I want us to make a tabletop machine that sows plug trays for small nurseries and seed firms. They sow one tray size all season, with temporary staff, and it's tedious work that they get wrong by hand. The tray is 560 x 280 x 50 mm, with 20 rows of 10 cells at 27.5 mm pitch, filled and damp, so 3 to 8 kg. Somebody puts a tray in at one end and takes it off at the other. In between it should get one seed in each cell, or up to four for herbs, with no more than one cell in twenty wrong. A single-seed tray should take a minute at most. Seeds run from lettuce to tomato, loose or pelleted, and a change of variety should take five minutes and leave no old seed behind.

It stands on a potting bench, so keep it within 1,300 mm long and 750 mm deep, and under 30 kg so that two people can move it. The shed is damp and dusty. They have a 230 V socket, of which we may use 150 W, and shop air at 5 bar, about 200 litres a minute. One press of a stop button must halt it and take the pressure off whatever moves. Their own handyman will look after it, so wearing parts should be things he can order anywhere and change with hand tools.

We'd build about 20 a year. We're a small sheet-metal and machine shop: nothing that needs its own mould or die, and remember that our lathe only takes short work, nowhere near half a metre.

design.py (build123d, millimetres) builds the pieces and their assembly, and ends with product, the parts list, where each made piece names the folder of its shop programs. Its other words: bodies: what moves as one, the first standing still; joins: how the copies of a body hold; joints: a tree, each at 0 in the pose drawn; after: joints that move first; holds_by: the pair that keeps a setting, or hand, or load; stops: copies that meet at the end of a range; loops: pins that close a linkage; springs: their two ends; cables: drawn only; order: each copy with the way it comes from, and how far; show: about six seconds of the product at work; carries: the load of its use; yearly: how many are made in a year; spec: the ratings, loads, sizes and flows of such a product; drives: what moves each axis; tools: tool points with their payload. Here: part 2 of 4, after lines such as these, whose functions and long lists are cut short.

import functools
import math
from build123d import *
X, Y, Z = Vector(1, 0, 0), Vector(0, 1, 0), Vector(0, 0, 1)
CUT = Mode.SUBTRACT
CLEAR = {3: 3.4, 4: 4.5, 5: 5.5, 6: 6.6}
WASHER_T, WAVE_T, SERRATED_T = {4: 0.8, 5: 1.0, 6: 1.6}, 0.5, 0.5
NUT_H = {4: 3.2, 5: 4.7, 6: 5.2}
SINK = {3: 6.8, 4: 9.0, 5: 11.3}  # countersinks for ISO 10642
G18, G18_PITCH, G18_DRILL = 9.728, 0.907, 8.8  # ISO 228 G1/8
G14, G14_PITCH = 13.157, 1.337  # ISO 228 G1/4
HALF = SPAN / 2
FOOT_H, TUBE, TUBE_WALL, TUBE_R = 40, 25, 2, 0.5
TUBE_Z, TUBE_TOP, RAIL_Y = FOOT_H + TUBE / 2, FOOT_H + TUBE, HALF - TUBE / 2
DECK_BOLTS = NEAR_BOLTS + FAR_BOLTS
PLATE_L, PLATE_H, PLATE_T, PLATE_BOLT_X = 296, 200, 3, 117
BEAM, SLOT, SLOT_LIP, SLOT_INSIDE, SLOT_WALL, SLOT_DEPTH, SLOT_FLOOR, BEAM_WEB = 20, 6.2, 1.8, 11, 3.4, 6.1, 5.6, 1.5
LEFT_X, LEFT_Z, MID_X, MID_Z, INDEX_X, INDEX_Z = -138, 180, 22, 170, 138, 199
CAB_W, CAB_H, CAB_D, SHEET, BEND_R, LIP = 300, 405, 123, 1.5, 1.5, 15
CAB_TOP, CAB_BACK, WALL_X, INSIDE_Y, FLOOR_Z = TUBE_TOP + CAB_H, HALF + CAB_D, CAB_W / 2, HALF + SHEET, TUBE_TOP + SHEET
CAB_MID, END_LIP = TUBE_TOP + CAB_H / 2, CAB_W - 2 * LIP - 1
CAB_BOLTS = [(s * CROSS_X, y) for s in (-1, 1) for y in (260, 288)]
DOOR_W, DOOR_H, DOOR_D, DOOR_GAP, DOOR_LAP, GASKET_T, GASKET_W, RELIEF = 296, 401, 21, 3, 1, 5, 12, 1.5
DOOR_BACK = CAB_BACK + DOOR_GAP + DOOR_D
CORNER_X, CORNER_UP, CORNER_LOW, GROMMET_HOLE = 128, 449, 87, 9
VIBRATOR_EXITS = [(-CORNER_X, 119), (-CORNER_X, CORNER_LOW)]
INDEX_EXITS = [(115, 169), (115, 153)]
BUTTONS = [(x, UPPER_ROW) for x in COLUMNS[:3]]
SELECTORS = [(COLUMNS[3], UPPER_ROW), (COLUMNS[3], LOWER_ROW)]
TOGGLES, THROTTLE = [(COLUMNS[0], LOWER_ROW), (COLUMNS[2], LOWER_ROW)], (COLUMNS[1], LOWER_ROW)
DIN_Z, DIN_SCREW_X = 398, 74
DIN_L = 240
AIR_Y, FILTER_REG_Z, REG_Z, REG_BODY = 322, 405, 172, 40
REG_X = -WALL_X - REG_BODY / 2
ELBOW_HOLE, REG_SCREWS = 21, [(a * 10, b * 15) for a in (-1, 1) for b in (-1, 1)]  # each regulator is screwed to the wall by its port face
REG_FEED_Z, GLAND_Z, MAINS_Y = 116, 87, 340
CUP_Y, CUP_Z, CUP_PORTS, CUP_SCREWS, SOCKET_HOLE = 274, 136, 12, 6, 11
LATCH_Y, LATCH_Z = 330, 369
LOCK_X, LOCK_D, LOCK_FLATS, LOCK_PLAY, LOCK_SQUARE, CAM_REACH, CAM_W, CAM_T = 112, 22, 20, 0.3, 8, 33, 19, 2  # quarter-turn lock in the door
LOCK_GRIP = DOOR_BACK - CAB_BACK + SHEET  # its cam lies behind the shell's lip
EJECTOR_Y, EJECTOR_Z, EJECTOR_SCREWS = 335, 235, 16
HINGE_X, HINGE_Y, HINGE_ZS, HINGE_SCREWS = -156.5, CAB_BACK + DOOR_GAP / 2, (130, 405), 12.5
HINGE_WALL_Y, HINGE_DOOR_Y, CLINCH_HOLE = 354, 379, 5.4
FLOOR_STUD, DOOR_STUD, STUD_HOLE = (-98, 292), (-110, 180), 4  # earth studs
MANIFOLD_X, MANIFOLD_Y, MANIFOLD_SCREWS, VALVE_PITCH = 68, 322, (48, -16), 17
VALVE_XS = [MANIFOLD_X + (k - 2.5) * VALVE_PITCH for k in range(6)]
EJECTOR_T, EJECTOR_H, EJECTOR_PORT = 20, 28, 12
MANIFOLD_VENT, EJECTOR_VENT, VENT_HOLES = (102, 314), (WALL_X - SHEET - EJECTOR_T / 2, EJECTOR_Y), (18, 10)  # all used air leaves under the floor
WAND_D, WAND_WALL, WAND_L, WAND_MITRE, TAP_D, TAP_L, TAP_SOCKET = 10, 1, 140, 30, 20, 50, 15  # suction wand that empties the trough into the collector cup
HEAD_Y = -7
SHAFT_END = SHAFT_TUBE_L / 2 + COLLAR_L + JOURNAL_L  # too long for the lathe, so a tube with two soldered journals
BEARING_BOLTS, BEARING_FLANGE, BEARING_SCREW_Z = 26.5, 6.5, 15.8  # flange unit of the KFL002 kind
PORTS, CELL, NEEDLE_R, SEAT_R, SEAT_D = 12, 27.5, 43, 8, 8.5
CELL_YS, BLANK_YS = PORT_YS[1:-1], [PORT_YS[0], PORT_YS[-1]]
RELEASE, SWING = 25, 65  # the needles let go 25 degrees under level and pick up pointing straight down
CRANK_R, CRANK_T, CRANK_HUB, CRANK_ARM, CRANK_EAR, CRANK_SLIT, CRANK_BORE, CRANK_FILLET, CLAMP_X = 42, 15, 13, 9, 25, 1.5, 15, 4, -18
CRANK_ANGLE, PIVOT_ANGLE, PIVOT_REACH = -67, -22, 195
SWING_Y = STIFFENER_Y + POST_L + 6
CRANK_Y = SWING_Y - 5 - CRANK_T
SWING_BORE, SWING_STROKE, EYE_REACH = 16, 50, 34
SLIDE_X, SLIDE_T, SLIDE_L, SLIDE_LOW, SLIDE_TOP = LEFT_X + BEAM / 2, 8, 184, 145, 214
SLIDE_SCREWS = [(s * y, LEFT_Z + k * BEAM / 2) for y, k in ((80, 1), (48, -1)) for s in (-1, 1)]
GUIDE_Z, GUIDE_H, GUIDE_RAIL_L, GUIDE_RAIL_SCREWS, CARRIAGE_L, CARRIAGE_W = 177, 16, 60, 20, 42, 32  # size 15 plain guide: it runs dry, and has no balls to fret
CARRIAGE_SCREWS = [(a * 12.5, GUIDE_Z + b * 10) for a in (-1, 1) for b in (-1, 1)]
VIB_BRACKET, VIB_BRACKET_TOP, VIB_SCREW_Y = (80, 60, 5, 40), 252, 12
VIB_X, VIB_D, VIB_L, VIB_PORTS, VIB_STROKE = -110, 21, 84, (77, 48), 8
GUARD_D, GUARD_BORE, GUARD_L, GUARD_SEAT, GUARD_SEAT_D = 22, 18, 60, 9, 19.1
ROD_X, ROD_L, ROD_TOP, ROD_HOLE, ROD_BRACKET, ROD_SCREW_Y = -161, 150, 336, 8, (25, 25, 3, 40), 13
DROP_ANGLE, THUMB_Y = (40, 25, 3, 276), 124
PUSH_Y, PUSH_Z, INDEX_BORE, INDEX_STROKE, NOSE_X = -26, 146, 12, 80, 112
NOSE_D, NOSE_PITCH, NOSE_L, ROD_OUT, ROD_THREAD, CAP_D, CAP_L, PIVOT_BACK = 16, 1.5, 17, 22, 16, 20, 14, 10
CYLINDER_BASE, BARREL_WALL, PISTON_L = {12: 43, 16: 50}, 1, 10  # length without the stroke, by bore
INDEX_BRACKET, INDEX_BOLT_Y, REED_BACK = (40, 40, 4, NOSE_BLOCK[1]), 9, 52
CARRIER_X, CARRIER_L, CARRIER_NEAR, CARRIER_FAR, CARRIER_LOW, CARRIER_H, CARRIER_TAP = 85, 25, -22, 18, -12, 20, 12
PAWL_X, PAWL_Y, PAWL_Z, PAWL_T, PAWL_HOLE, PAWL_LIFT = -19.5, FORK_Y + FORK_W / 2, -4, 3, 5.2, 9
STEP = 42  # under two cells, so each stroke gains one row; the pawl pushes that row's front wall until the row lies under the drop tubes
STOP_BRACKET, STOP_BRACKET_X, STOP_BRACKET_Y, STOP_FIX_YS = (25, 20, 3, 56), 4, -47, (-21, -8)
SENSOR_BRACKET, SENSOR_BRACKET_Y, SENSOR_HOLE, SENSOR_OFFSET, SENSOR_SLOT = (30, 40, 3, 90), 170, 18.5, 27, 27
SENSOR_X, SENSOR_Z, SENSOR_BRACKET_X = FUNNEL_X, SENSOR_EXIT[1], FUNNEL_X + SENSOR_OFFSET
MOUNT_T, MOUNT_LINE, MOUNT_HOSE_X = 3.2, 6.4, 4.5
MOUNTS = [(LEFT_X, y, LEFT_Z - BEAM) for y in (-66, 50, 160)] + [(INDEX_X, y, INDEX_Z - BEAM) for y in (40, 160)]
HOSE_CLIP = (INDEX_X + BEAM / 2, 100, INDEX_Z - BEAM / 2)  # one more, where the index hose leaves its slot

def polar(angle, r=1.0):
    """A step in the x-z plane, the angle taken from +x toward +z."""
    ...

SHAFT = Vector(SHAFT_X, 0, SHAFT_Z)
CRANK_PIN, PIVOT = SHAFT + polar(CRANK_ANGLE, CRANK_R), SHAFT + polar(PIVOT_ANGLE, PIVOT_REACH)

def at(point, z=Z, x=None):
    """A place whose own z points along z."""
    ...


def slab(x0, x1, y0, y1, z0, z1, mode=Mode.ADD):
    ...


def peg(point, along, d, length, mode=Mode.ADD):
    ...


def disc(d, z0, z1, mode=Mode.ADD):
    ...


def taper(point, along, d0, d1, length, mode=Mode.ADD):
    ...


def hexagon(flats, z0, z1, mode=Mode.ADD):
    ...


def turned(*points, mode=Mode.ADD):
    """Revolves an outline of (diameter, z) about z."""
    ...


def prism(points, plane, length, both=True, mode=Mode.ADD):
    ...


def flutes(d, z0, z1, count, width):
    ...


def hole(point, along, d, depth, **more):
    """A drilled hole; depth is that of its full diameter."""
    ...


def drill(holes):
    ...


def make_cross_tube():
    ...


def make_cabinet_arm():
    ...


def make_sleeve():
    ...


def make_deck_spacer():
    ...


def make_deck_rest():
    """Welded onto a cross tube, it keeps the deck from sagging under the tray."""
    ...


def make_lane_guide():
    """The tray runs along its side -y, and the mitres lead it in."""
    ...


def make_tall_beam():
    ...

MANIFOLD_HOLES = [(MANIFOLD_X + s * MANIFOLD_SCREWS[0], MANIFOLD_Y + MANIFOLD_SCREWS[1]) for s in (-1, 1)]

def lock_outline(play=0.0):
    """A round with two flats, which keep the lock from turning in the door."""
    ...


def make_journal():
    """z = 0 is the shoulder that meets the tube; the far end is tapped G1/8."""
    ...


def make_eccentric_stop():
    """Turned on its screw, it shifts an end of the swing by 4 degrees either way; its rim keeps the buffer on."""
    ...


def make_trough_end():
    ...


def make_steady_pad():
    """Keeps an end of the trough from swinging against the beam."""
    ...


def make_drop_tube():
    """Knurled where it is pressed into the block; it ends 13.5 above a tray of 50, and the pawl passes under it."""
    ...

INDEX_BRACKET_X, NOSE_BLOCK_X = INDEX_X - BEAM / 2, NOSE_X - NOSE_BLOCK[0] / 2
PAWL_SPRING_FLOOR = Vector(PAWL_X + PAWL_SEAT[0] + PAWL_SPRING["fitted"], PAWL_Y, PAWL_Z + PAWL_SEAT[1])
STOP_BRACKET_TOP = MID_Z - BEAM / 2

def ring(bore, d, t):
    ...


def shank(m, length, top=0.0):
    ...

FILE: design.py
def nut_blank(flats, h, z=0.0):
    corner, bevel = flats * 1.16, flats * 0.05
    with BuildPart(mode=Mode.PRIVATE) as blank:
        hexagon(flats, z, z + h)
        turned((0, z), (flats - 0.1, z), (corner, z + bevel), (corner, z + h - bevel), (flats - 0.1, z + h), (0, z + h), mode=Mode.INTERSECT)
    add(blank.part)


@functools.cache
def cap_screw(m, length):
    d, key = {3: (5.5, 2.5), 4: (7, 3), 5: (8.5, 4), 6: (10, 5)}[m]
    with BuildPart() as part:
        turned((0, 0), (d, 0), (d, 0.9 * m), (d - 0.17 * m, m), (0, m))
        shank(m, length)
        hexagon(key, 0.45 * m, m, CUT)
    return part.part


@functools.cache
def button_screw(m, length):
    d, h, key = {4: (7.6, 2.2, 2.5), 5: (9.5, 2.75, 3)}[m]
    with BuildPart() as part:
        turned((0, 0), (d, 0), (d, 0.15 * h), (0.9 * d, 0.42 * h), (0.7 * d, 0.78 * h), (0.42 * d, h), (0, h))
        shank(m, length)
        hexagon(key, 0.4 * h, h, CUT)
    return part.part


@functools.cache
def sunk_screw(m, length):
    with BuildPart() as part:
        turned((0, 0), (2.24 * m, 0), (m, -0.62 * m), (0, -0.62 * m))
        shank(m, length)
        hexagon({3: 2, 4: 2.5, 5: 3}[m], -0.44 * m, 0, CUT)
    return part.part


@functools.cache
def bolt(m, length):
    with BuildPart() as part:
        nut_blank(*{5: (8, 3.5), 6: (10, 4)}[m])
        shank(m, length)
    return part.part


@functools.cache
def set_screw(m, length):
    with BuildPart() as part:
        shank(m, length)
        hexagon(m / 2, -0.39 * m, 0, CUT)
    return part.part


@functools.cache
def nut(m, flats=None, h=None):
    with BuildPart() as part:
        nut_blank(flats or {4: 7, 5: 8, 6: 10}[m], h or NUT_H[m])
        disc(m, 0, h or NUT_H[m], CUT)
    return part.part


def make_lock_nut():
    """M4, with a nylon insert."""
    with BuildPart() as part:
        nut_blank(7, NUT_H[4])
        turned((0, NUT_H[4]), (6.6, NUT_H[4]), (5.6, 5), (0, 5))
        disc(4, 0, 5, CUT)
    return part.part


def washer(m):
    return ring(*{4: (4.3, 9), 5: (5.3, 10), 6: (6.4, 12)}[m], WASHER_T[m])


@functools.cache
def dowel(d, length):
    with BuildPart() as part:
        disc(d, 0, length)
        chamfer(part.edges().filter_by(GeomType.CIRCLE), d / 10)
    return part.part


@functools.cache
def shoulder_screw(d, length, m, thread):
    """ISO 7379 kind; z = 0 is the shoulder that seats."""
    head, h, key = {5: (9, 3.5, 3), 6: (10, 4.2, 3), 8: (13, 5.5, 4)}[d]
    with BuildPart() as part:
        turned((0, 0), (d - 0.03, 0), (d - 0.03, length), (head, length), (head, length + h), (0, length + h))
        shank(m, thread)
        hexagon(key, length + 0.3 * h, length + h, CUT)
    return part.part


def make_slot_nut():
    """z = 0 is the beam's face; it lies along its y."""
    half = [(2.9, -0.6), (2.9, -SLOT_LIP), (5, -SLOT_LIP), (5, -SLOT_WALL), (3.3, -5.1)]
    with BuildPart() as part:
        prism(half + [(-u, v) for u, v in reversed(half)], Plane.XZ, 10)
        disc(5, -6, 0, CUT)
    return part.part


def make_tie_mount():
    """With its cable tie; z = 0 is the beam's face, and the hoses lie along y."""
    with BuildPart() as part:
        slab(-9, 9, -7, 11, 0, MOUNT_T)
        slab(-9, 9, 7, 11, MOUNT_T, 2 * MOUNT_LINE - MOUNT_T + 1.2)
        slab(-7.8, 7.8, 7, 11, MOUNT_T, 2 * MOUNT_LINE - MOUNT_T, CUT)
        drill([hole((0, 0, MOUNT_T), -Z, CLEAR[5], MOUNT_T, countersink=SINK[5])])
    return part.part


def make_square_nut():
    with BuildPart() as part:
        slab(-4, 4, -4, 4, 0, 4)
        disc(5, 0, 4, CUT)
    return part.part


def make_clinch_nut():
    with BuildPart() as part:
        turned((4, -0.9), (CLINCH_HOLE, -0.9), (CLINCH_HOLE, 0), (7.9, 0), (7.9, 2), (4, 2))
    return part.part


def make_earth_stud():
    with BuildPart() as part:
        turned((0, 0), (4, 0), (4, 11.5), (3.1, 12), (0, 12))
    return part.part


def make_ring_terminal():
    with BuildPart() as part:
        disc(8, 0, 0.8)
        slab(0, 8, -2, 2, 0, 0.8)
        peg((7, 0, 2.3), X, 4.4, 10)
        disc(4.3, 0, 0.8, CUT)
    return part.part


def make_threaded_rod():
    with BuildPart() as part:
        shank(6, ROD_L)
    return part.part


def make_depth_nut():
    with BuildPart() as part:
        turned((6, 0), (12, 0), (12, 7.8), (24, 7.8), (24, 13.8), (6, 13.8))
    return part.part


def make_thumb_screw():
    with BuildPart() as part:
        turned((0, 0), (9, 0), (9, 6.5), (16, 6.5), (17, 7), (17, 10.5), (16, 11), (0, 11))
        flutes(17, 6.5, 11, 20, 1.4)
        shank(5, 8)
    return part.part


FOOT_PLATE_D, FOOT_STUD_L = 32, 35


def make_foot():
    """z = 0 is its top face."""
    with BuildPart() as part:
        turned((0, 0), (40, 0), (40, -6), (35, -8), (32, 2 - FOOT_H), (28, -FOOT_H), (0, -FOOT_H))
        disc(FOOT_PLATE_D, -2, 0, CUT)
    return part.part


def make_foot_stud():
    with BuildPart() as part:
        turned((0, -2), (FOOT_PLATE_D, -2), (FOOT_PLATE_D, 0), (6, 0), (6, FOOT_STUD_L - 0.6), (4.8, FOOT_STUD_L), (0, FOOT_STUD_L))
    return part.part


@functools.cache
def grommet(bore):
    """Without a bore it is a blind plug."""
    with BuildPart() as part:
        turned((bore, -2), (12, -2), (13, 0), (GROMMET_HOLE, 0), (GROMMET_HOLE, SHEET), (13, SHEET), (12, SHEET + 2), (bore, SHEET + 2))
    return part.part


def make_gland():
    m, flats, cap, h = 16, 19, 21.3, 25
    with BuildPart() as part:
        turned((0, -8), (m, -8), (m, 0), (0.8 * flats, 0), (0.8 * flats, 5.5), (cap, 5.5), (cap, h - 6), (0.95 * cap, h - 4.9), (0.8 * flats, h), (0, h))
        hexagon(flats, 0, 3.5)
        disc(m / 2, -8, h, CUT)
    return part.part


def make_bearing_housing():
    """Oval flange, 67 long and 53 between bolts."""
    with BuildPart() as part:
        with BuildSketch():
            Circle(20.5)
            with Locations((-BEARING_BOLTS, 0), (BEARING_BOLTS, 0)):
                Circle(7)
            make_hull()
        extrude(amount=BEARING_FLANGE)
        turned((0, 0), (40, 0), (38, 11.5), (36, 13), (0, 13))
        turned((0, 0), (30, 0), (30, 1.9), (32.1, 1.9), (32.1, 11.1), (30, 11.1), (31, 13), (0, 13), mode=CUT)
        for s in (-1, 1):
            peg((s * BEARING_BOLTS, 0, 0), Z, 7, BEARING_FLANGE, CUT)
    return part.part


def make_bearing_insert():
    with BuildPart() as part:
        turned((15, 2), (32, 2), (32, 11), (22, 11), (22, 18.5), (15, 18.5))
        peg((0, 0, BEARING_SCREW_Z), Y, 4, 11, CUT)
    return part.part


def make_needle_holder():
    """M5 to a male 6% Luer cone (ISO 80369-7), with a captive nitrile seal."""
    with BuildPart() as part:
        hexagon(7, 0, 3)
        turned((2, -3.5), (5, -3.5), (5, 3), (4.42, 3), (3.97, 10.5), (2, 10.5))
        disc(2, 0, 3, CUT)
    return part.part


def make_needle_hub():
    """Female 6% Luer cone."""
    with BuildPart() as part:
        turned((4.36, 4), (7.6, 4), (7.6, 5.2), (6, 5.2), (5.6, 15), (3.6, 18), (2.8, 22), (1.2, 22), (1.2, 14), (3.82, 13))
    return part.part


def make_cannula():
    with BuildPart() as part:
        disc(1.2, 15, NEEDLE_R - SEAT_R)
        disc(0.7, 15, NEEDLE_R - SEAT_R, CUT)
    return part.part


def make_shaft_plug():
    with BuildPart() as part:
        turned((0, -7), (G18, -7), (G18, 0), (15, 0), (15, 2.8), (14, 3.5), (0, 3.5))
        hexagon(5, -1, 3.5, CUT)
    return part.part


ELBOW_UP, ELBOW_OUT, ELBOW_PITCH = 13, 16, 12


@functools.cache
def elbow(thread, depth, flats, hose, knob=False, outlets=1):
    """A swivel elbow that screws in along -z and takes its hoses from +x; with a knob it is a one-way throttle."""
    heights = [ELBOW_UP + k * ELBOW_PITCH for k in range(outlets)]
    with BuildPart() as part:
        disc(thread, -depth, 0)
        hexagon(flats, 0, 5)
        disc(hose + 4, 5, heights[-1] + hose / 2 + 2)
        if knob:
            hexagon(7, 18, 21)
            turned((0, 21), (3, 21), (3, 24), (6, 24), (6, 29), (0, 29))
        for z in heights:
            peg((0, 0, z), X, hose + 3.8, ELBOW_OUT)
        disc(thread / 2, -depth, heights[-1] + 1, CUT)
        for z in heights:
            peg((0, 0, z), X, 2, ELBOW_OUT, CUT)
            peg((6, 0, z), X, hose, ELBOW_OUT, CUT)
    return part.part


def make_silencer():
    """G1/8, with a flat sintered disc; z = 0 is its seat."""
    with BuildPart() as part:
        turned((0, -6), (G18, -6), (G18, 0), (11, 0), (11, 7.5), (10, 8), (0, 8))
        hexagon(13, 0, 7)
        disc(6, -6, 6, CUT)
    return part.part


VENT_H, BLOW_H = 24, 28


def make_vent_connector():
    """Female G1/8 below, an 8 mm hose above."""
    with BuildPart() as part:
        hexagon(14, 0, 10)
        disc(13, 10, VENT_H)
        disc(G18, 0, 7, CUT)
        disc(6, 0, VENT_H, CUT)
        disc(8, VENT_H - 10, VENT_H, CUT)
    return part.part


def make_blow_throttle():
    """Its stem plugs into a valve's port, whose top is z = 0; its knob looks along +y."""
    with BuildPart() as part:
        turned((0, -7), (6, -7), (6, 1), (11, 1), (11, BLOW_H), (0, BLOW_H))
        peg((0, 0, BLOW_H / 2), Y, 8, 12)
        peg((0, 12, BLOW_H / 2), Y, 6, 8)
        disc(3, -7, BLOW_H, CUT)
        disc(6, BLOW_H - 8, BLOW_H, CUT)
    return part.part


def make_wand_tap():
    """A push-in ball valve along z, with its handle on +y."""
    with BuildPart() as part:
        disc(TAP_D, 0, TAP_L)
        chamfer(part.edges().filter_by(GeomType.CIRCLE), 2)
        peg((0, 0, TAP_L / 2), Y, 14, 16)
        slab(-13, 13, 16, 24, TAP_L / 2 - 3, TAP_L / 2 + 3)
        disc(WAND_D - 2 * WAND_WALL, 0, TAP_L, CUT)
        for z in (0, TAP_L - TAP_SOCKET):
            disc(WAND_D, z, z + TAP_SOCKET, CUT)
    return part.part


def make_release_ring():
    with BuildPart() as part:
        peg((ELBOW_OUT, 0, ELBOW_UP), X, 11, 2.5)
        peg((ELBOW_OUT, 0, ELBOW_UP), X, 6, 2.5, CUT)
    return part.part


def port_zs(bore, stroke):
    return -CAP_L / 2, CAP_L / 2 - CYLINDER_BASE[bore] - stroke


def piston_z(bore):
    """The piston's front face when the rod is right out."""
    return 3 - CYLINDER_BASE[bore] / 2


@functools.cache
def barrel(bore, stroke):
    """ISO 6432: z = 0 is the front shoulder, the ports look along +x, the rear eye lies along y."""
    back, tube, front = -CYLINDER_BASE[bore] - stroke, bore + 2 * BARREL_WALL, piston_z(bore) + 1
    with BuildPart() as part:
        turned((0, NOSE_L), (NOSE_D - 1, NOSE_L), (NOSE_D, NOSE_L - 0.5), (NOSE_D, 0), (CAP_D, 0), (CAP_D, -CAP_L), (tube, -CAP_L), (tube, back + CAP_L),
               (CAP_D, back + CAP_L), (CAP_D, back), (14, back), (14, back - NOSE_L), (0, back - NOSE_L))
        for s in (-1, 1):
            slab(-8, 8, s * 5.9, s * 8, back - NOSE_L, back, CUT)
        peg((0, -8, back - PIVOT_BACK), Y, 6, 16, CUT)
        disc(bore, front - stroke - PISTON_L - 2, front, CUT)
        hexagon(6.06, front, NOSE_L, CUT)
        for z in port_zs(bore, stroke):
            slab(CAP_D / 2 - 1, CAP_D / 2, -5, 5, z - CAP_L / 2, z + CAP_L / 2, CUT)
            peg((CAP_D / 2 - 1, 0, z), -X, 5, 4.5, CUT)
    return part.part


@functools.cache
def piston_rod(bore, stroke):
    """Drawn in; the six-sided rod can't turn."""
    face = piston_z(bore) - stroke
    with BuildPart() as part:
        disc(bore - 0.06, face - PISTON_L, face)
        hexagon(6, face, ROD_OUT)
        disc(6, ROD_OUT, ROD_OUT + ROD_THREAD)
    return part.part


def band_screw_spot(bore):
    return Vector(4, bore / 2 + BARREL_WALL + 4.5, 10)


@functools.cache
def reed_switch(bore):
    """On the side +y of the barrel, on a slit band that a screw draws shut."""
    r = bore / 2 + BARREL_WALL
    with BuildPart() as part:
        disc(2 * r + 1.6, 7, 13)
        slab(-4, 4, r, r + 8, -14, 13)
        disc(2 * r, -14, 13, CUT)
        slab(0.2, 1, 0, r + 8, 6, 13, CUT)
        peg(band_screw_spot(bore), -X, 3, 8, CUT)
        peg(band_screw_spot(bore), -X, CLEAR[3], 3, CUT)
    return part.part


def make_rod_eye():
    """ISO 8139 for an M6 rod; its eye lies along y at the origin."""
    with BuildPart() as part:
        peg((0, -3.4, 0), Y, 20, 6.8)
        peg((0, -4.5, 0), Y, 9, 9)
        turned((0, -9), (6.6, -9), (9.6, -14), (9.6, -25), (0, -25))
        hexagon(11, -30, -25)
        peg((0, -5, 0), Y, 6, 10, CUT)
        disc(6, -30, -16, CUT)
    return part.part


def guide_section(play):
    half = [(0, 7.5), (5.5, 7.5), (7, 6.2), (8.5, 7.5), (10, 7.5)]
    side = [(x + play * (x == 10), y + play) for x, y in half]
    return side + [(x, -y) for x, y in reversed(side)]


def make_guide_rail():
    with BuildPart() as part:
        prism(guide_section(0), Plane.XY, GUIDE_RAIL_L)
        for s in (-1, 1):
            peg((0, 0, s * GUIDE_RAIL_SCREWS), X, 4, 7, CUT)
    return part.part


def make_guide_carriage():
    with BuildPart() as part:
        slab(4, GUIDE_H, -CARRIAGE_W / 2, CARRIAGE_W / 2, -CARRIAGE_L / 2, CARRIAGE_L / 2)
        prism(guide_section(0.04), Plane.XY, CARRIAGE_L, mode=CUT)
        for y, z in CARRIAGE_SCREWS:
            peg((GUIDE_H, y, z - GUIDE_Z), -X, 3, 5, CUT)
    return part.part


def make_vibrator_body():
    """Tapped M6 below; inlet and exhaust, M5, look along -y."""
    with BuildPart() as part:
        disc(VIB_D, 0, VIB_L)
        disc(GUARD_SEAT_D - 0.1, VIB_L, VIB_L + GUARD_SEAT - 1)
        disc(6, 0, 10, CUT)
        disc(8, 30, 84, CUT)
        disc(6, 84, VIB_L + GUARD_SEAT, CUT)
        for z in VIB_PORTS:
            peg((0, 1 - VIB_D / 2, z), -Y, 10, 2, CUT)
            peg((0, 0, z), -Y, 5, VIB_D / 2, CUT)
    return part.part


def make_vibrator_piston():
    with BuildPart() as part:
        turned((0, 31 + VIB_STROKE), (7.95, 31 + VIB_STROKE), (7.95, 83 - VIB_STROKE), (5.95, 83 - VIB_STROKE), (5.95, 118), (0, 118))
    return part.part


def make_button_bezel():
    """For a 22.3 hole; z = 0 is the panel's face, as on all panel parts."""
    with BuildPart() as part:
        turned((0, -14), (22, -14), (22, 0), (29.5, 0), (29.5, 4), (28, 10), (26.5, 11), (23, 11), (23, 6), (0, 6))
    return part.part


def make_button_lens():
    with BuildPart() as part:
        turned((0, 6), (22.8, 6), (22.8, 11), (21.5, 12), (0, 11.6))
    return part.part


BLOCK_DEPTH, SWITCH_DEPTH, KNOB_SCREW_Z = 45, 26, 13


def pole_x(pole, poles):
    return (pole - (poles - 1) / 2) * 14


@functools.cache
def contact_block(poles):
    with BuildPart() as part:
        disc(29, -16, -SHEET)
        slab(-15, 15, -19, 19, -BLOCK_DEPTH, -16)
        disc(22, -15, -SHEET, CUT)
        for pole in range(poles):
            for s in (-1, 1):
                peg((pole_x(pole, poles), s * 10, -BLOCK_DEPTH), Z, 4, 4, CUT)
    return part.part


def make_selector():
    with BuildPart() as part:
        turned((0, -SWITCH_DEPTH), (26, -SWITCH_DEPTH), (26, -SHEET), (12, -SHEET), (12, 5), (6, 5), (6, 19), (0, 19))
        slab(1.5, 3, -3, 3, 8, 19, CUT)
    return part.part


def make_selector_knob():
    with BuildPart() as part:
        turned((17.5, 0.8), (22, 0.8), (22, 5), (20, 6.5), (17.5, 23), (16, 24), (0, 24), (0, 19), (6, 19), (6, 5.5), (17.5, 5.5))
        peg((0, 0, KNOB_SCREW_Z), X, 3, 11, CUT)
        flutes(19.2, 8, 24, 12, 2.4)
        slab(-0.5, 0.5, -9, -1, 23.5, 24, CUT)
    return part.part


def make_toggle():
    with BuildPart() as part:
        slab(-8, 8, -14, 14, -SWITCH_DEPTH, -SHEET)
        disc(12, -SHEET, 9)
        taper((0, 0, 8), (0, -0.17, 1), 3.4, 5, 17)
    return part.part


def make_panel_throttle():
    """Its hoses come from the back and from the side."""
    with BuildPart() as part:
        turned((0, -36), (11, -36), (11, -28), (17, -28), (17, -SHEET), (12, -SHEET), (12, 7), (5, 7), (5, 16), (9, 16), (9, 24), (0, 24))
        peg((0, 0, -20), -Y, 11, 16)
        disc(6, -36, -28, CUT)
        peg((0, -16, -20), Y, 6, 8, CUT)
        disc(2, -28, -19, CUT)
        peg((0, 0, -20), -Y, 2, 8, CUT)
    return part.part


def make_latch_body():
    with BuildPart() as part:
        turned((6.1, -10), (12, -10), (12, 0), (23, 0), (23, 3), (21, 5), (6.1, 5), (6.1, 3), (8.6, 3), (8.6, -7), (6.1, -7))
        flutes(23, 0, 5, 12, 2.5)
    return part.part


def make_latch_pin():
    with BuildPart() as part:
        turned((0, -26), (4.5, -26), (6, -25), (6, -7), (8.5, -7), (8.5, -5), (6, -5), (6, 5.5), (17, 5.5), (16, 9), (10, 14), (8.5, 15), (8, 20), (0, 20))
    return part.part


def make_lock_housing():
    """z = 0 is the outside of the door, as on all parts of the lock."""
    with BuildPart() as part:
        extrude(lock_outline(), -18)
        turned((0, 0), (28, 0), (28, 3), (25, 5), (0, 5))
        turned((0, -18), (12.1, -18), (12.1, -9), (16.1, -9), (16.1, 5), (0, 5), mode=CUT)
    return part.part


def make_lock_insert():
    """A double-bit key fits it."""
    half = (LOCK_SQUARE - 0.1) / 2
    with BuildPart() as part:
        turned((0, -LOCK_GRIP), (14, -LOCK_GRIP), (14, -18.1), (12, -18.1), (12, -9), (16, -9), (16, -4), (5, -4), (5, 4), (0, 4))
        slab(-5, 5, -1, 1, -4, 2)
        slab(-half, half, -half, half, 0.2 - LOCK_GRIP - CAM_T, -LOCK_GRIP)
        disc(6, -LOCK_GRIP - CAM_T, 9 - LOCK_GRIP, CUT)
    return part.part


def make_lock_cam():
    """A ramp runs round its tongue, and draws the door onto its gasket."""
    face, w, land, ramp = -LOCK_GRIP, CAM_W / 2, 4, 3
    tip, half = CAM_REACH - w, [(land, face), (w, face - ramp), (w, face - ramp - 1)]
    with BuildPart() as part:
        prism(half + [(-y, z) for y, z in reversed(half)], Plane.YZ.offset(w), tip - w, both=False)
        taper((tip, 0, face), -Z, 2 * land, CAM_W, ramp)
        peg((tip, 0, face - ramp), -Z, CAM_W, 1)
        slab(-w, w + 3, -w, w, face - CAM_T, face)
        slab(-LOCK_SQUARE / 2, LOCK_SQUARE / 2, -LOCK_SQUARE / 2, LOCK_SQUARE / 2, face - CAM_T, face, CUT)
    return part.part


def hinge_leaf(face, edge, y):
    """face: the x of the sheet that it lies on; edge: the far end of the leaf; y: its screws."""
    slab(face - HINGE_X - 4.5, face - HINGE_X, 0, edge, -20, 20)
    disc(10, -20, 20)
    for s in (-1, 1):
        peg((face - HINGE_X, y - HINGE_Y, s * HINGE_SCREWS), -X, CLEAR[4], 4.5, CUT)


def make_hinge_fixed():
    with BuildPart() as part:
        hinge_leaf(-WALL_X, -21, HINGE_WALL_Y)
        slab(-6, 9, -5.5, 6, -8.1, 8.1, CUT)
        disc(4, -20, 20)
    return part.part


def make_hinge_moving():
    with BuildPart() as part:
        hinge_leaf(-DOOR_W / 2, 20, HINGE_DOOR_Y)
        for s in (-1, 1):
            slab(-6, 9, -6, 7, s * 8, s * 20, CUT)
        slab(5, 9, -6, 4, -8, 8, CUT)
        disc(4.1, -20, 20, CUT)
    return part.part


GAUGE_D, GAUGE_FACE = 39, 30


@functools.cache
def regulator(bowl):
    """G1/4 ports along x, four M4 for a port plate round the one on +x, and a G1/8 port for the gauge along -y."""
    h = REG_BODY / 2
    with BuildPart() as part:
        Box(REG_BODY, REG_BODY, REG_BODY)
        chamfer(part.edges().filter_by(Axis.Z), 6)
        turned((0, h), (36, h), (35, h + 8), (28, h + 12), (28, h + 17), (22, h + 17), (22, h + 30), (0, h + 30))
        disc(36 if bowl else 24, -h - (14 if bowl else 6), -h)
        if bowl:
            disc(33, -h - 14, -h - 4, CUT)
        for s in (-1, 1):
            peg((s * h, 0, 0), X * -s, G14, 10, CUT)
        peg((-h, 0, 0), X, 6, REG_BODY, CUT)
        peg((0, -h, 0), Y, G18, 8, CUT)
        for y, z in REG_SCREWS:
            peg((h, y, z), -X, 4, 9, CUT)
    return part.part


def make_regulator_knob():
    with BuildPart() as part:
        turned((0, 50), (22, 50), (22, 37), (29, 37), (29, 42), (27.5, 63), (25, 65), (0, 65))
        flutes(28.2, 44, 65, 16, 2.6)
    return part.part


def make_filter_bowl():
    with BuildPart() as part:
        turned((33, -24), (33, -88), (26, -100), (12, -102), (12, -120), (0, -120), (0, -99), (24, -97), (29, -87), (29, -24))
    return part.part


def make_gauge_case():
    """With its pointer; z = 0 is the regulator's face."""
    with BuildPart() as part:
        turned((0, -7), (G18, -7), (G18, 6), (GAUGE_D - 3, 6), (GAUGE_D, 8), (GAUGE_D, GAUGE_FACE), (GAUGE_D - 3, GAUGE_FACE), (GAUGE_D - 3, 26), (3, 26), (3, 29), (0, 29))
        hexagon(12, 0, 6)
        prism([(-10, -10), (5, 3.5), (3.5, 5)], Plane.XY.offset(28.5), 1)
    return part.part


def make_gauge_dial():
    with BuildPart() as part:
        disc(GAUGE_D - 3, 26, 27.5)
        disc(3, 26, 27.5, CUT)
        with Locations((0, 0, 27.5)), PolarLocations(14.5, 11, -45, 270, endpoint=True):
            Box(3.5, 0.7, 0.6, mode=CUT)
    return part.part


def make_air_nipple():
    """G1/4 to a 7.2 quick coupling."""
    with BuildPart() as part:
        turned((0, -9), (G14, -9), (G14, 6), (12, 6), (12, 14), (9.6, 15), (9.6, 18), (12, 19), (12, 24), (10, 25), (10, 33), (0, 33))
        hexagon(17, 0, 6)
        disc(7.2, -9, 33, CUT)
    return part.part


def make_cup_head():
    """x = 0 is the outside of the wall, through which two of its sockets reach; the third, for the wand, opens straight into the cup."""
    with BuildPart() as part:
        slab(-30, 0, -19, 19, -11, 11)
        chamfer(part.edges().filter_by(Axis.Z).group_by(Axis.X)[0], 6)
        for s in (-1, 1):
            peg((0, s * CUP_PORTS, 0), X, 10, 8)
            peg((8, s * CUP_PORTS, 0), -X, 6, 12, CUT)
            peg((0, 0, s * CUP_SCREWS), -X, 4, 9, CUT)
            peg((0, s * CUP_PORTS, 0), -X, 3, 16, CUT)
            peg((-15, s * 11, 1), -Z, 3, 12, CUT)
        peg((-30, 0, 0), -X, 15, 10)
        peg((-40, 0, 0), X, WAND_D, 12, CUT)
        peg((-30, 0, 0), X, 8, 14, CUT)
        peg((-19, 0, 0), -Z, 7.5, 11, CUT)
    return part.part


def make_seed_cup():
    with BuildPart() as part:
        turned((29, 0), (28, -32), (22, -38), (0, -38), (0, -36), (21, -36), (24.5, -31), (25.5, 0))
    return part.part


def make_ejector():
    """x = 0 is the inside of the wall. Air enters on top and leaves below; the vacuum port looks along -x."""
    with BuildPart() as part:
        slab(-EJECTOR_T, 0, -12, 12, -EJECTOR_H, EJECTOR_H)
        peg((-EJECTOR_T / 2, 0, EJECTOR_H), -Z, 6, 6, CUT)
        peg((-EJECTOR_T / 2, 0, -EJECTOR_H), Z, 8, 8, CUT)
        peg((-EJECTOR_T, 0, EJECTOR_PORT), X, 6, 6, CUT)
        peg((-EJECTOR_T, 0, EJECTOR_PORT), X, 2, EJECTOR_T / 2, CUT)
        for s in (-1, 1):
            peg((0, 0, s * EJECTOR_SCREWS), -X, 4, 8, CUT)
        peg((-EJECTOR_T / 2, 0, EJECTOR_H), -Z, 2.5, 2 * EJECTOR_H, CUT)
    return part.part


MANIFOLD_HALF, MANIFOLD_H, VALVE_H, VALVE_PORTS, COIL_Y, GALLERY, GALLERY_Z = 54, 20, 33, (-14, 2), 25, (8, -8), 13
VENT_PORT = Vector(MANIFOLD_VENT) - Vector(MANIFOLD_X, MANIFOLD_Y)


def make_manifold():
    """Supply and exhaust galleries open at its -x end; the exhaust leaves by a G1/8 port underneath."""
    with BuildPart() as part:
        slab(-MANIFOLD_HALF, MANIFOLD_HALF, -24, 24, 0, MANIFOLD_H)
        for y, d in zip(GALLERY, (8, 6)):
            peg((-MANIFOLD_HALF, y, GALLERY_Z), X, d, 2 * MANIFOLD_HALF - 4, CUT)
        peg(VENT_PORT, Z, G18, 8, CUT)
        peg(VENT_PORT, Z, 5.5, GALLERY_Z, CUT)
        for x, y in MANIFOLD_HOLES:
            peg((x - MANIFOLD_X, y - MANIFOLD_Y, 0), Z, 4, 9, CUT)
    return part.part


@functools.cache
def valve(ports):
    with BuildPart() as part:
        slab(-7.5, 7.5, -24, 12, 0, VALVE_H - 8)
        for y in VALVE_PORTS[:ports]:
            peg((0, y, 0), Z, 10, VALVE_H)
            peg((0, y, VALVE_H), -Z, 6, 8, CUT)
    return part.part


def make_valve_coil():
    with BuildPart() as part:
        slab(-7.5, 7.5, 12, 34, 3, VALVE_H - 8)
        slab(-5, 5, COIL_Y - 5, COIL_Y + 5, VALVE_H - 8, VALVE_H)
    return part.part


def make_twin_coil():
    """The two coils of a 5/3 valve, one above the other, with one plug."""
    with BuildPart() as part:
        slab(-7.5, 7.5, 12, 14, 3, VALVE_H - 8)
        for z in (3, 14.5):
            slab(-7.5, 7.5, 14, 34, z, z + 10.5)
        slab(-5, 5, COIL_Y - 5, COIL_Y + 5, VALVE_H - 8, VALVE_H)
    return part.part


def make_din_rail():
    """35 x 7.5 to EN 60715; along x, with its back on y = 0."""
    half = [(0, 13.5), (6.5, 13.5), (6.5, 17.5), (7.5, 17.5), (7.5, 12.5), (1, 12.5)]
    with BuildPart() as part:
        prism(half + [(u, -v) for u, v in reversed(half)], Plane.YZ, DIN_L)
        for s in (-1, 1):
            peg((s * DIN_SCREW_X, 0, 0), Y, 5.2, 1, CUT)
    return part.part


# Width, height, depth of the terminal shoulders, full depth, terminals in a row
MODULES = {"Earth terminal": (6, 56, 40, 47, 1), "Breaker": (18, 86, 50, 72, 2), "Power supply": (35, 90, 50, 60, 4), "Stop relay": (22.5, 90, 50, 75, 4),
           "Controller": (107, 90, 50, 62, 15), "Terminal": (6, 56, 40, 47, 1)}
MODULE_ROW = ["Earth terminal"] * 2 + ["Breaker", "Power supply", "Stop relay", "Controller"] + ["Terminal"] * 4
EARTH, BREAKER, SUPPLY, RELAY, CONTROLLER, TERMINAL = (MODULE_ROW.index(name) for name in MODULES)
MODULE_XS = [-DIN_L / 2 + 6 + sum(MODULES[m][0] + 1 for m in MODULE_ROW[:k]) + MODULES[name][0] / 2 for k, name in enumerate(MODULE_ROW)]


def terminal_spot(name, k, row):
    w, h, shoulder, _, count = MODULES[name]
    return Vector((k + 0.5) * w / count - w / 2, shoulder, row * (h / 2 - 7))


@functools.cache
def module(name):
    """A unit that clips onto the rail."""
    w, h, shoulder, depth, count = MODULES[name]
    with BuildPart() as part:
        slab(-w / 2, w / 2, 3, shoulder, -h / 2, h / 2)
        slab(-w / 2, w / 2, shoulder, depth, -h / 4, h / 4)
        slot = [(3, 17.7), (6.5, 17), (6.5, 17.5), (7.5, 17.5)]
        prism(slot + [(u, -v) for u, v in reversed(slot)], Plane.YZ, w, mode=CUT)
        for k in range(count):
            for row in (-1, 1):
                peg(terminal_spot(name, k, row), -Y, 4.5, 4, CUT)
        if name == "Controller":
            slab(-44, 0, depth - 0.6, depth, -14, 14, CUT)
            for x, z in ((18, 0), (38, 0), (28, 10), (28, -10)):
                peg((x, depth, z), Y, 7, 2)
        if name == "Breaker":
            slab(-6, 6, depth, depth + 7, 0, 6)
    return part.part


SENSOR_FRONT, SENSOR_BACK = 14, 44


def make_tray_sensor():
    """M18 x 1; z = 0 is the bracket's front face."""
    with BuildPart() as part:
        turned((0, SENSOR_FRONT - 0.5), (14, SENSOR_FRONT - 0.5), (15, SENSOR_FRONT), (18, SENSOR_FRONT), (18, -32), (16, -32), (16, 4 - SENSOR_BACK), (7, -SENSOR_BACK), (0, -SENSOR_BACK))
    return part.part


def make_mains_plug():
    """Earthed plug, CEE 7/7; its lead leaves along -z."""
    with BuildPart() as part:
        turned((0, 0), (36, 0), (36, -20), (30, -24), (16, -42), (11, -58), (0, -58))
        for s in (-1, 1):
            peg((s * 9.5, 0, 0), Z, 4.8, 19)
    return part.part

# ---------------------------------------------------------------- places


def on_face(p, out=0.0):
    """On the cabinet's face, looking across the table."""
    return at((p[0], HALF - out, p[1]), -Y)


def on_plate(p, out=0.0):
    return at((p[0], -HALF - PLATE_T - out, p[1]), -Y)


def inside(p, y):
    return at((p[0], y, p[1]), Y)


def on_left(y, z, out=0.0, x=None):
    return at((-WALL_X - out, y, z), -X, x)


def in_left(y, z, x=None):
    return at((SHEET - WALL_X, y, z), X, x)


def xz(v):
    return v.X, v.Z


SHAFT_PLACE = Pos(SHAFT) * Rot(0, RELEASE, 0)
NEEDLE_PLACES = [SHAFT_PLACE * at((SEAT_R, HEAD_Y + y, 0), X) for y in CELL_YS]
BEARING_PLACES = [on_plate(xz(SHAFT)), on_face(xz(SHAFT))]
CRANK_PLACE = at(SHAFT + Y * CRANK_Y, Y, polar(CRANK_ANGLE))
SHAFT_ELBOW = at(SHAFT + Y * SHAFT_END, Y, polar(90 + SWING / 2))

SWING_WAY = (CRANK_PIN - PIVOT).normalized()
SWING_LENGTH = PIVOT_BACK + CYLINDER_BASE[SWING_BORE] + SWING_STROKE
SWING_PLACE = at(PIVOT + Y * SWING_Y + SWING_WAY * SWING_LENGTH, SWING_WAY, Y.cross(SWING_WAY))
SWING_OUT = (CRANK_PIN - PIVOT).length - SWING_LENGTH - ROD_OUT - EYE_REACH
SWING_TRAVEL = (SHAFT + polar(CRANK_ANGLE - SWING, CRANK_R) - PIVOT).length - (CRANK_PIN - PIVOT).length
SWING_ROD = SWING_PLACE * Pos(0, 0, SWING_OUT)
SWING_THROTTLES = [SWING_PLACE * at((CAP_D / 2 - 1, 0, z), X, Y) * Rot(0, 0, swivel) for z, swivel in zip(port_zs(SWING_BORE, SWING_STROKE), (-39, 59))]
SWING_REEDS = [SWING_PLACE * Pos(0, 0, z) for z in (-30, -30 - SWING_TRAVEL + 5)]

INDEX_PLACE = at((NOSE_X, PUSH_Y, PUSH_Z), -X, Y)
INDEX_THROTTLES = [INDEX_PLACE * at((CAP_D / 2 - 1, 0, z), X, way) for z, way in zip(port_zs(INDEX_BORE, INDEX_STROKE), (-Z, -Y))]
INDEX_REED = INDEX_PLACE * Pos(0, 0, -REED_BACK) * Rot(0, 0, 200)
BAND_SCREWS = [p * at(band_screw_spot(bore), X) for p, bore in zip(SWING_REEDS + [INDEX_REED], (SWING_BORE, SWING_BORE, INDEX_BORE))]
CARRIER = Vector(CARRIER_X, PUSH_Y, PUSH_Z)
PAWL_AXLE = CARRIER + Vector(PAWL_X, PAWL_Y, PAWL_Z)
PAWL_SPRING_PLACE = at(CARRIER + PAWL_SPRING_FLOOR, -X)
STROKE_SCREW = CARRIER - X * (CARRIER_L + STEP + 3.5)

VIBRATOR = Vector(VIB_X, HEAD_Y, VIB_BRACKET_TOP)
VIB_ELBOWS = [at(VIBRATOR + Vector(0, 1 - VIB_D / 2, z), -Y, polar(205)) for z in VIB_PORTS]
ROD = Vector(ROD_X, HEAD_Y, 0)
GUIDE_PLACE = Pos(SLIDE_X + SLIDE_T, HEAD_Y, GUIDE_Z)

SLIDE_FIXINGS = [at((SLIDE_X, HEAD_Y + y, z), X, Z) for y, z in SLIDE_SCREWS]
ROD_FIXINGS = [at((LEFT_X - BEAM / 2, HEAD_Y + s * ROD_SCREW_Y, LEFT_Z + BEAM / 2), -X, Z) for s in (-1, 1)]
THUMB_FIXINGS = [at((MID_X, HEAD_Y + s * THUMB_Y, MID_Z + BEAM / 2)) for s in (-1, 1)]
STOP_FIXINGS = [at((MID_X, STOP_BRACKET_Y + y, STOP_BRACKET_TOP), -Z) for y in STOP_FIX_YS]
INDEX_FIXINGS = [at((INDEX_BRACKET_X, PUSH_Y + s * INDEX_BOLT_Y, INDEX_Z - BEAM / 2), -X, Z) for s in (-1, 1)]
MOUNT_FIXINGS = [at(p, -Z, -X) for p in MOUNTS] + [at(HOSE_CLIP, X, -Z)]
FIXINGS = SLIDE_FIXINGS + ROD_FIXINGS + THUMB_FIXINGS + STOP_FIXINGS + INDEX_FIXINGS + MOUNT_FIXINGS

DOOR_PLACE = at((0, DOOR_BACK, CAB_MID), -Y)
DIN_PLACE = Pos(0, INSIDE_Y, DIN_Z)
MODULE_PLACES = [DIN_PLACE * Pos(x, 0, 0) for x in MODULE_XS]
REG_PLACES = [Pos(REG_X, AIR_Y, z) for z in (FILTER_REG_Z, REG_Z)]
GAUGE_PLACES = [p * at((0, -REG_BODY / 2, 0), -Y) for p in REG_PLACES]
BULKHEADS = [at((-WALL_X, AIR_Y, z), X, way) for z, way in ((FILTER_REG_Z, -Z), (REG_Z, Z))]
REG_ELBOW = on_left(AIR_Y, REG_Z, REG_BODY, -Z)
CUP_PLACE = Pos(-WALL_X, CUP_Y, CUP_Z)
EJECTOR_PLACE = Pos(WALL_X - SHEET, EJECTOR_Y, EJECTOR_Z)
MANIFOLD_PLACE = Pos(MANIFOLD_X, MANIFOLD_Y, FLOOR_Z)
VALVE_PLACES = [Pos(x, MANIFOLD_Y, FLOOR_Z + MANIFOLD_H) for x in VALVE_XS]  # dump, vacuum, swing, vibrator, blow-off, index
BLOW_PLACE = VALVE_PLACES[4] * Pos(0, VALVE_PORTS[0], VALVE_H)
WAND_PLACE = at((50, 150, TAP_D / 2), X)  # it lies under the table
LOCK_PLACE = at((LOCK_X, DOOR_BACK, CAB_MID), Y)
THROTTLE_PLACE = on_face(THROTTLE) * Rot(0, 0, -135)
PLUG_PLACE = at((-400, 300, 18), -X)
LATCH_PLACE = at((WALL_X, LATCH_Y, LATCH_Z), X)
SENSOR_PLACE = at((SENSOR_X, SENSOR_BRACKET_Y, SENSOR_Z), -Y)
STUD_PLACES = [at((*FLOOR_STUD, TUBE_TOP), Z, Y), at((DOOR_STUD[0], DOOR_BACK, DOOR_STUD[1]), -Y, Z)]


def up(place, z):
    return place * Pos(0, 0, z)


# ---------------------------------------------------------------- hoses and wires


def port(place, point, way, body="frame"):
    """Where a hose or wire is made fast: its body, its point and the way in which it leaves."""
    spot = (place * Pos(point)).position
    return [body, spot, (place * Pos(Vector(point) + way)).position - spot]


def out(end, length):
    return end[1] + end[2] * length


def ending(end):
    return [end[0], end[1], -end[2]]


def free(*points):
    return [["frame", Vector(p)] for p in points]


def laid(d, *points):
    """Straights between the points, with a bend of 3.3 diameters at each corner."""
    points = [Vector(p) for p in points]
    ways = [(b - a).normalized() for a, b in zip(points, points[1:])]
    through = []
    for corner, u, v in zip(points[1:], ways, ways[1:]):
        tangent = 3.3 * d * math.tan(math.radians(u.get_angle(v)) / 2)
        through += [["frame", corner - u * tangent, u], ["frame", corner + v * tangent, v]]
    return through


def cable(d, finish, start, between, end):
    return {"d": d, "finish": finish, "through": [start, *between, ending(end)]}


def run(d, finish, start, first, corners, last, end):
    """Leaves each of its ends straight, for first and last, and is laid round the corners between."""
    return cable(d, finish, start, laid(d, start[1], out(start, first), *corners, out(end, last), end[1]), end)


def hose_end(place, body="frame", outlet=0):
    return port(place, (ELBOW_OUT, 0, ELBOW_UP + outlet * ELBOW_PITCH), X, body)


def valve_port(k, which=0):
    return port(VALVE_PLACES[k], (0, VALVE_PORTS[which], VALVE_H - 4), Z)


def screw_terminal(unit, k, row):
    return port(MODULE_PLACES[unit], terminal_spot(MODULE_ROW[unit], k, row) - Y * 2, Y)


def contact(k, row, pole=0):
    return port(on_face(BUTTONS[k]), (pole_x(pole, POLES[k]), row * 10, 2 - BLOCK_DEPTH), -Z)


def reed_lead(place, bore, body, front=False):
    return port(place, (0, bore / 2 + BARREL_WALL + 4, 13 if front else -14), Z if front else -Z, body)


def through_face(p, way):
    return [["frame", Vector(p[0], y, p[1]), Y * way] for y in (HALF - 4, HALF + 9)[::way]]


HOSE, FEED_HOSE, WIRE, CORD, SIGNAL, REED, SENSOR_CORD = 6, 8, 2.5, 7, 3.5, 3.2, 4
AIR, BROWN, NEUTRAL, GREEN_YELLOW, PLUS, MINUS, SHEATH = "black plastic", "brown plastic", "light blue plastic", "#8db52a plastic", "red plastic", "dark blue plastic", "grey plastic"
UPPER, LOWER, POLES = 1, -1, (2, 2, 1)  # poles of the power, start and stop buttons
GALLERY_PORTS = [port(MANIFOLD_PLACE, (6 - MANIFOLD_HALF, y, GALLERY_Z), -X) for y in GALLERY]
EJECTOR_AIR = port(EJECTOR_PLACE, (-EJECTOR_T / 2, 0, EJECTOR_H - 4), Z)
EJECTOR_VACUUM, EJECTOR_EXHAUST = port(EJECTOR_PLACE, (4 - EJECTOR_T, 0, EJECTOR_PORT), -X), port(EJECTOR_PLACE, (-EJECTOR_T / 2, 0, 4 - EJECTOR_H), -Z)
CUP_IN, CUP_OUT = (port(CUP_PLACE, (2, s * CUP_PORTS, 0), X) for s in (-1, 1))
THROTTLE_IN, THROTTLE_OUT = port(THROTTLE_PLACE, (0, 0, -32), -Z), port(THROTTLE_PLACE, (0, -12, -20), -Y)
FORK = Vector(-98, 345, 400)  # where the mains lead's sheath ends
RINGS = [port(p, (15, 0, SHEET + SERRATED_T + 2.3), X, body) for p, body in zip(STUD_PLACES, ("frame", "door"))]


def index_hose(k, loop, slot_z, slot_ys, clip, arc):
    """From the valve through the face, round the index beam, along its slot and down to the cylinder."""
    (x, z), start = INDEX_EXITS[k], valve_port(5, 1 - k)
    slot = [["frame", Vector(INDEX_X + BEAM / 2 - 2, y, slot_z), -Y] for y in slot_ys] + [["frame", Vector(HOSE_CLIP) + Vector(MOUNT_LINE, y), -Y] for y in clip]
    inner = laid(HOSE, start[1], (start[1].X, start[1].Y, z), (125, 281, z), (x, 257, z), (x, HALF, z))
    return cable(HOSE, AIR, start, inner + through_face((x, z), -1) + free(*loop) + slot + free(*arc), hose_end(INDEX_THROTTLES[k]))


def vibrator_hose(k, arc, x, inner, end):
    """In a free arc from the vibrator, then under the left beam and through the face."""
    (face_x, face_z), low = VIBRATOR_EXITS[k], LEFT_Z - BEAM - MOUNT_LINE
    under = laid(HOSE, (x, -60, low), (x, 194 + 8 * (1 - k), low), (face_x, 214 + 6 * (1 - k), face_z), (face_x, HALF, face_z))
    return cable(HOSE, AIR, hose_end(VIB_ELBOWS[k], "trough"), free(*arc) + [["frame", Vector(x, -80, low), Y]] + under + through_face((face_x, face_z), 1)
                 + laid(HOSE, (face_x, HALF, face_z), *inner, end[1]), end)


def over_top(start, rise, end):
    """A wire between two upper terminals that steps over the others."""
    return run(WIRE, PLUS, start, 9, [out(p, 9) + Z * rise for p in (start, end)], 9, end)


HOSES = [
    # Supply; feed of the ejector's regulator, and on to the ejector; vacuum; the ejector's exhaust; the vibrator's throttle; the wand
    run(FEED_HOSE, AIR, hose_end(BULKHEADS[0]), 70, [(-35, 330, 190)], 55, GALLERY_PORTS[0]),
    run(HOSE, AIR, valve_port(1), 26, [(-100, AIR_Y, REG_FEED_Z)], REG_Z - REG_FEED_Z - ELBOW_OUT, hose_end(REG_ELBOW)),
    run(HOSE, AIR, hose_end(BULKHEADS[1]), 40, [(-60, 346, 286)], 27, EJECTOR_AIR),
    run(HOSE, AIR, EJECTOR_VACUUM, 115, [], 60, CUP_OUT),
    cable(FEED_HOSE, AIR, EJECTOR_EXHAUST, [], port(Pos(*EJECTOR_VENT, FLOOR_Z), (0, 0, VENT_H - 4), Z)),
    run(HOSE, AIR, valve_port(3), 55, [(37, 306, 208)], 31, THROTTLE_IN),
    run(WAND_D, AIR, port(CUP_PLACE, (-36, 0, 0), -X), 64, [(-250, CUP_Y, WAND_D / 2), (-250, WAND_PLACE.position.Y, WAND_D / 2)], 60, port(WAND_PLACE, (0, 0, 4), -Z)),
    # Slack loops of blow-off and vacuum to the needle shaft, then the swing cylinder, the vibrator and the index cylinder
    cable(HOSE, AIR, port(BLOW_PLACE, (0, 0, BLOW_H - 4), Z),
          [["frame", Vector(80, 307, 215), polar(110)], ["frame", Vector(-45, 307, 278), -X], ["frame", Vector(-82, 307, 250), polar(-85)]], hose_end(SHAFT_ELBOW, "shaft", 1)),
    cable(HOSE, AIR, CUP_IN, laid(HOSE, CUP_IN[1], out(CUP_IN, 32), (-130, 296, 235))
          + [["frame", Vector(-130, 296, 245), Z], ["frame", Vector(-108, 296, 267), X], ["frame", Vector(-87, 295, 251), polar(-70)]], hose_end(SHAFT_ELBOW, "shaft")),
    *[cable(HOSE, AIR, valve_port(2, 1 - k), [], hose_end(p, "swing barrel")) for k, p in enumerate(SWING_THROTTLES)],
    vibrator_hose(0, [(-165, -42, 302), (-202, -66, 280), (-222, -97, 258), (-225, -121, 240), (-216, -143, 218), (-194, -146, 188), (-166, -128, 162)], LEFT_X - MOUNT_HOSE_X,
                  [(-CORNER_X, 274, VIBRATOR_EXITS[0][1]), (-CORNER_X - 2, 266, 274), out(THROTTLE_OUT, 42)], THROTTLE_OUT),
    vibrator_hose(1, [(-164, -42, 277), (-197, -74, 258), (-211, -109, 240), (-210, -145, 220), (-199, -167, 194), (-176, -168, 169), (-147, -141, 154)], LEFT_X + MOUNT_HOSE_X,
                  [(-CORNER_X, 272, CORNER_LOW), (-75, 272, CORNER_LOW), out(GALLERY_PORTS[1], 45)], GALLERY_PORTS[1]),
    index_hose(0, [(122, 219, 163), (144, 215, 156), (169, 229, 174), (166, 221, 200), (153, 198, 208)], INDEX_Z + BEAM / 2, (170, 100), (),
               [(157, 65, 210), (184, 33, 217), (205, 14, 211), (216, -2, 191), (207, -8, 162), (187, -7, 149)]),
    index_hose(1, [(119, 219, 149), (134, 208, 143), (153, 207, 145), (166, 208, 162), (162, 200, 181)], INDEX_Z - BEAM / 2, (170, 150), (14, 2),
               [(161, 78, 194), (182, 56, 209), (208, 36, 217), (223, 18, 209), (228, 2, 190)]),
]

MAINS = [
    cable(CORD, "black rubber", port(PLUG_PLACE, (0, 0, -56), -Z),
          free((-300, 305, 10), (-250, 350, 4), (-265, 420, 4), (-370, 445, 4), (-480, 400, 4), (-480, 350, 4), (-380, 340, 4), (-280, 340, 30), (-225, MAINS_Y, 76))
          + [["frame", Vector(-185, MAINS_Y, GLAND_Z), X]] + laid(CORD, (-WALL_X, MAINS_Y, GLAND_Z), (-105, MAINS_Y, GLAND_Z), (-105, 352, 200), FORK - Z * 40, FORK), ["frame", FORK, -Z]),
    # The lead's three cores; neutral and live through the power button; earth
    *[run(WIRE, colour, ["frame", FORK + X * dx, Z], rise, [], 16, end) for colour, dx, rise, end in (
        (GREEN_YELLOW, -2, 19, screw_terminal(EARTH + 1, 0, UPPER)), (NEUTRAL, 0, 34, screw_terminal(BREAKER, 0, UPPER)), (BROWN, 2, 29, screw_terminal(BREAKER, 1, UPPER)))],
    run(WIRE, NEUTRAL, screw_terminal(BREAKER, 0, LOWER), 22, [(-95, 314, 315)], 25, contact(0, LOWER, 0)),
    run(WIRE, BROWN, screw_terminal(BREAKER, 1, LOWER), 12, [(-86, 304, 325)], 15, contact(0, LOWER, 1)),
    run(WIRE, NEUTRAL, contact(0, UPPER, 0), 21, [], 18, screw_terminal(SUPPLY, 0, LOWER)),
    run(WIRE, BROWN, contact(0, UPPER, 1), 15, [], 12, screw_terminal(SUPPLY, 1, LOWER)),
    run(WIRE, GREEN_YELLOW, RINGS[0], 36, [(-90, 357, 110), (-88, 357, 330)], 30, screw_terminal(EARTH + 1, 0, LOWER)),
    cable(WIRE, GREEN_YELLOW, RINGS[1], free((-66, 374, 290)) + [["frame", Vector(-108, 345, 368), Vector(-0.4, -1, 0.7)]], screw_terminal(EARTH, 0, LOWER)),
]

CONTROLS = [
    # 24 V; from the stop relay, the outputs' supply and its state
    *[run(WIRE, colour, screw_terminal(SUPPLY, k, UPPER), loop, [], loop, screw_terminal(unit, pole, UPPER))
      for colour, k, loop, unit, pole in ((MINUS, 3, 12, RELAY, 2), (PLUS, 2, 17, RELAY, 3), (MINUS, 1, 22, CONTROLLER, 0), (PLUS, 0, 27, CONTROLLER, 1))],
    *[over_top(screw_terminal(RELAY, k, UPPER), rise, screw_terminal(CONTROLLER, 3 - k, UPPER)) for k, rise in ((1, 18), (0, 23))],
    # Stop; the start button to the relay's reset and to the controller; toggles and selectors; valve coils
    *[run(WIRE, PLUS, contact(2, row), 34, [], 28, screw_terminal(RELAY, k, LOWER)) for row, k in ((UPPER, 1), (LOWER, 0))],
    *[run(WIRE, PLUS, contact(1, row, 0), lane, [], lane - 6, screw_terminal(RELAY, k, LOWER)) for row, k, lane in ((UPPER, 3, 18), (LOWER, 2, 25))],
    *[run(WIRE, PLUS, contact(1, row, 1), lane, [], lane - 6, screw_terminal(CONTROLLER, k, LOWER)) for row, k, lane in ((UPPER, 7, 18), (LOWER, 6, 25))],
    *[run(SIGNAL, SHEATH, port(on_face(p), (0, 0, 1 - SWITCH_DEPTH), -Z), lane - HALF - SWITCH_DEPTH + 1, [], lane - 292, screw_terminal(CONTROLLER, k, LOWER))
      for p, k, lane in ((TOGGLES[0], 3, 327), (TOGGLES[1], 12, 327), (SELECTORS[0], 14, 313), (SELECTORS[1], 13, 321))],
    *[run(SIGNAL, "black rubber", port(p, (0, COIL_Y, VALVE_H - 1), Z), 16, [(x, 356, 160)], 63, screw_terminal(CONTROLLER, k, LOWER))
      for p, x, k in zip(VALVE_PLACES, VALVE_XS, (4, 5, 8, 9, 10, 11))],
    # Sensors, and the links from their terminals to the inputs
    run(REED, SHEATH, reed_lead(SWING_REEDS[0], SWING_BORE, "swing barrel", True), 16, [(18, 293, 336), (89, 299, 340)], 17, screw_terminal(TERMINAL, 0, LOWER)),
    run(REED, SHEATH, reed_lead(SWING_REEDS[1], SWING_BORE, "swing barrel"), 40, [(128, 291, 325)], 16, screw_terminal(TERMINAL + 2, 0, LOWER)),
    run(REED, SHEATH, reed_lead(INDEX_REED, INDEX_BORE, "frame"), 14,
        [(188, -18, 180), (160, -8, 174), *[(INDEX_X, y, INDEX_Z - BEAM - MOUNT_LINE) for y in (-2, 230)], (CORNER_X, 228, CORNER_LOW), (CORNER_X, 262, CORNER_LOW),
         (138, 264, 110), (138, 264, 300), (125, 305, 345)], 24, screw_terminal(TERMINAL + 3, 0, LOWER)),
    run(SENSOR_CORD, SHEATH, port(SENSOR_PLACE, (0, 0, 1 - SENSOR_BACK), -Z), 14,
        [(-CORNER_X, 227, SENSOR_Z), (-CORNER_X, 280, SENSOR_Z), (-116, 308, SENSOR_Z), (-114, 308, 300), (-60, 338, 338), (96, 338, 338)], 50, screw_terminal(TERMINAL + 1, 0, LOWER)),
    *[run(SIGNAL, SHEATH, screw_terminal(TERMINAL + k, 0, UPPER), 30 + 6 * k, [], 20 + 6 * k, screw_terminal(CONTROLLER, 12 - k, UPPER)) for k in range(4)],
]

CABLES = HOSES + MAINS + CONTROLS

if __name__ == "__main__":
    cross_tube, cabinet_arm, deck_spacer, foot, foot_stud = make_cross_tube(), make_cabinet_arm(), make_deck_spacer(), make_foot(), make_foot_stud()
    tall_beam, slot_nut, journal, eccentric_stop, thumb_screw = make_tall_beam(), make_slot_nut(), make_journal(), make_eccentric_stop(), make_thumb_screw()
    housing, insert, holder, hub, cannula = make_bearing_housing(), make_bearing_insert(), make_needle_holder(), make_needle_hub(), make_cannula()
    trough_end, steady_pad, release_ring, clinch_nut = make_trough_end(), make_steady_pad(), make_release_ring(), make_clinch_nut()
    bezel, lens, selector, selector_knob, toggle = make_button_bezel(), make_button_lens(), make_selector(), make_selector_knob(), make_toggle()
    gauge_case, gauge_dial, regulator_knob, valve_coil = make_gauge_case(), make_gauge_dial(), make_regulator_knob(), make_valve_coil()
    hinge_fixed, hinge_moving, earth_stud, ring_terminal = make_hinge_fixed(), make_hinge_moving(), make_earth_stud(), make_ring_terminal()
    sleeve, drop_tube, tie_mount, lane_guide, lock_nut, silencer = make_sleeve(), make_drop_tube(), make_tie_mount(), make_lane_guide(), make_lock_nut(), make_silencer()
    small_elbow, throttle = elbow(5, 4, 8, 6), elbow(5, 4, 8, 6, True)
    deck_rest, twin_coil = make_deck_rest(), make_twin_coil()
    under_tubes = DECK_BOLTS + CAB_BOLTS
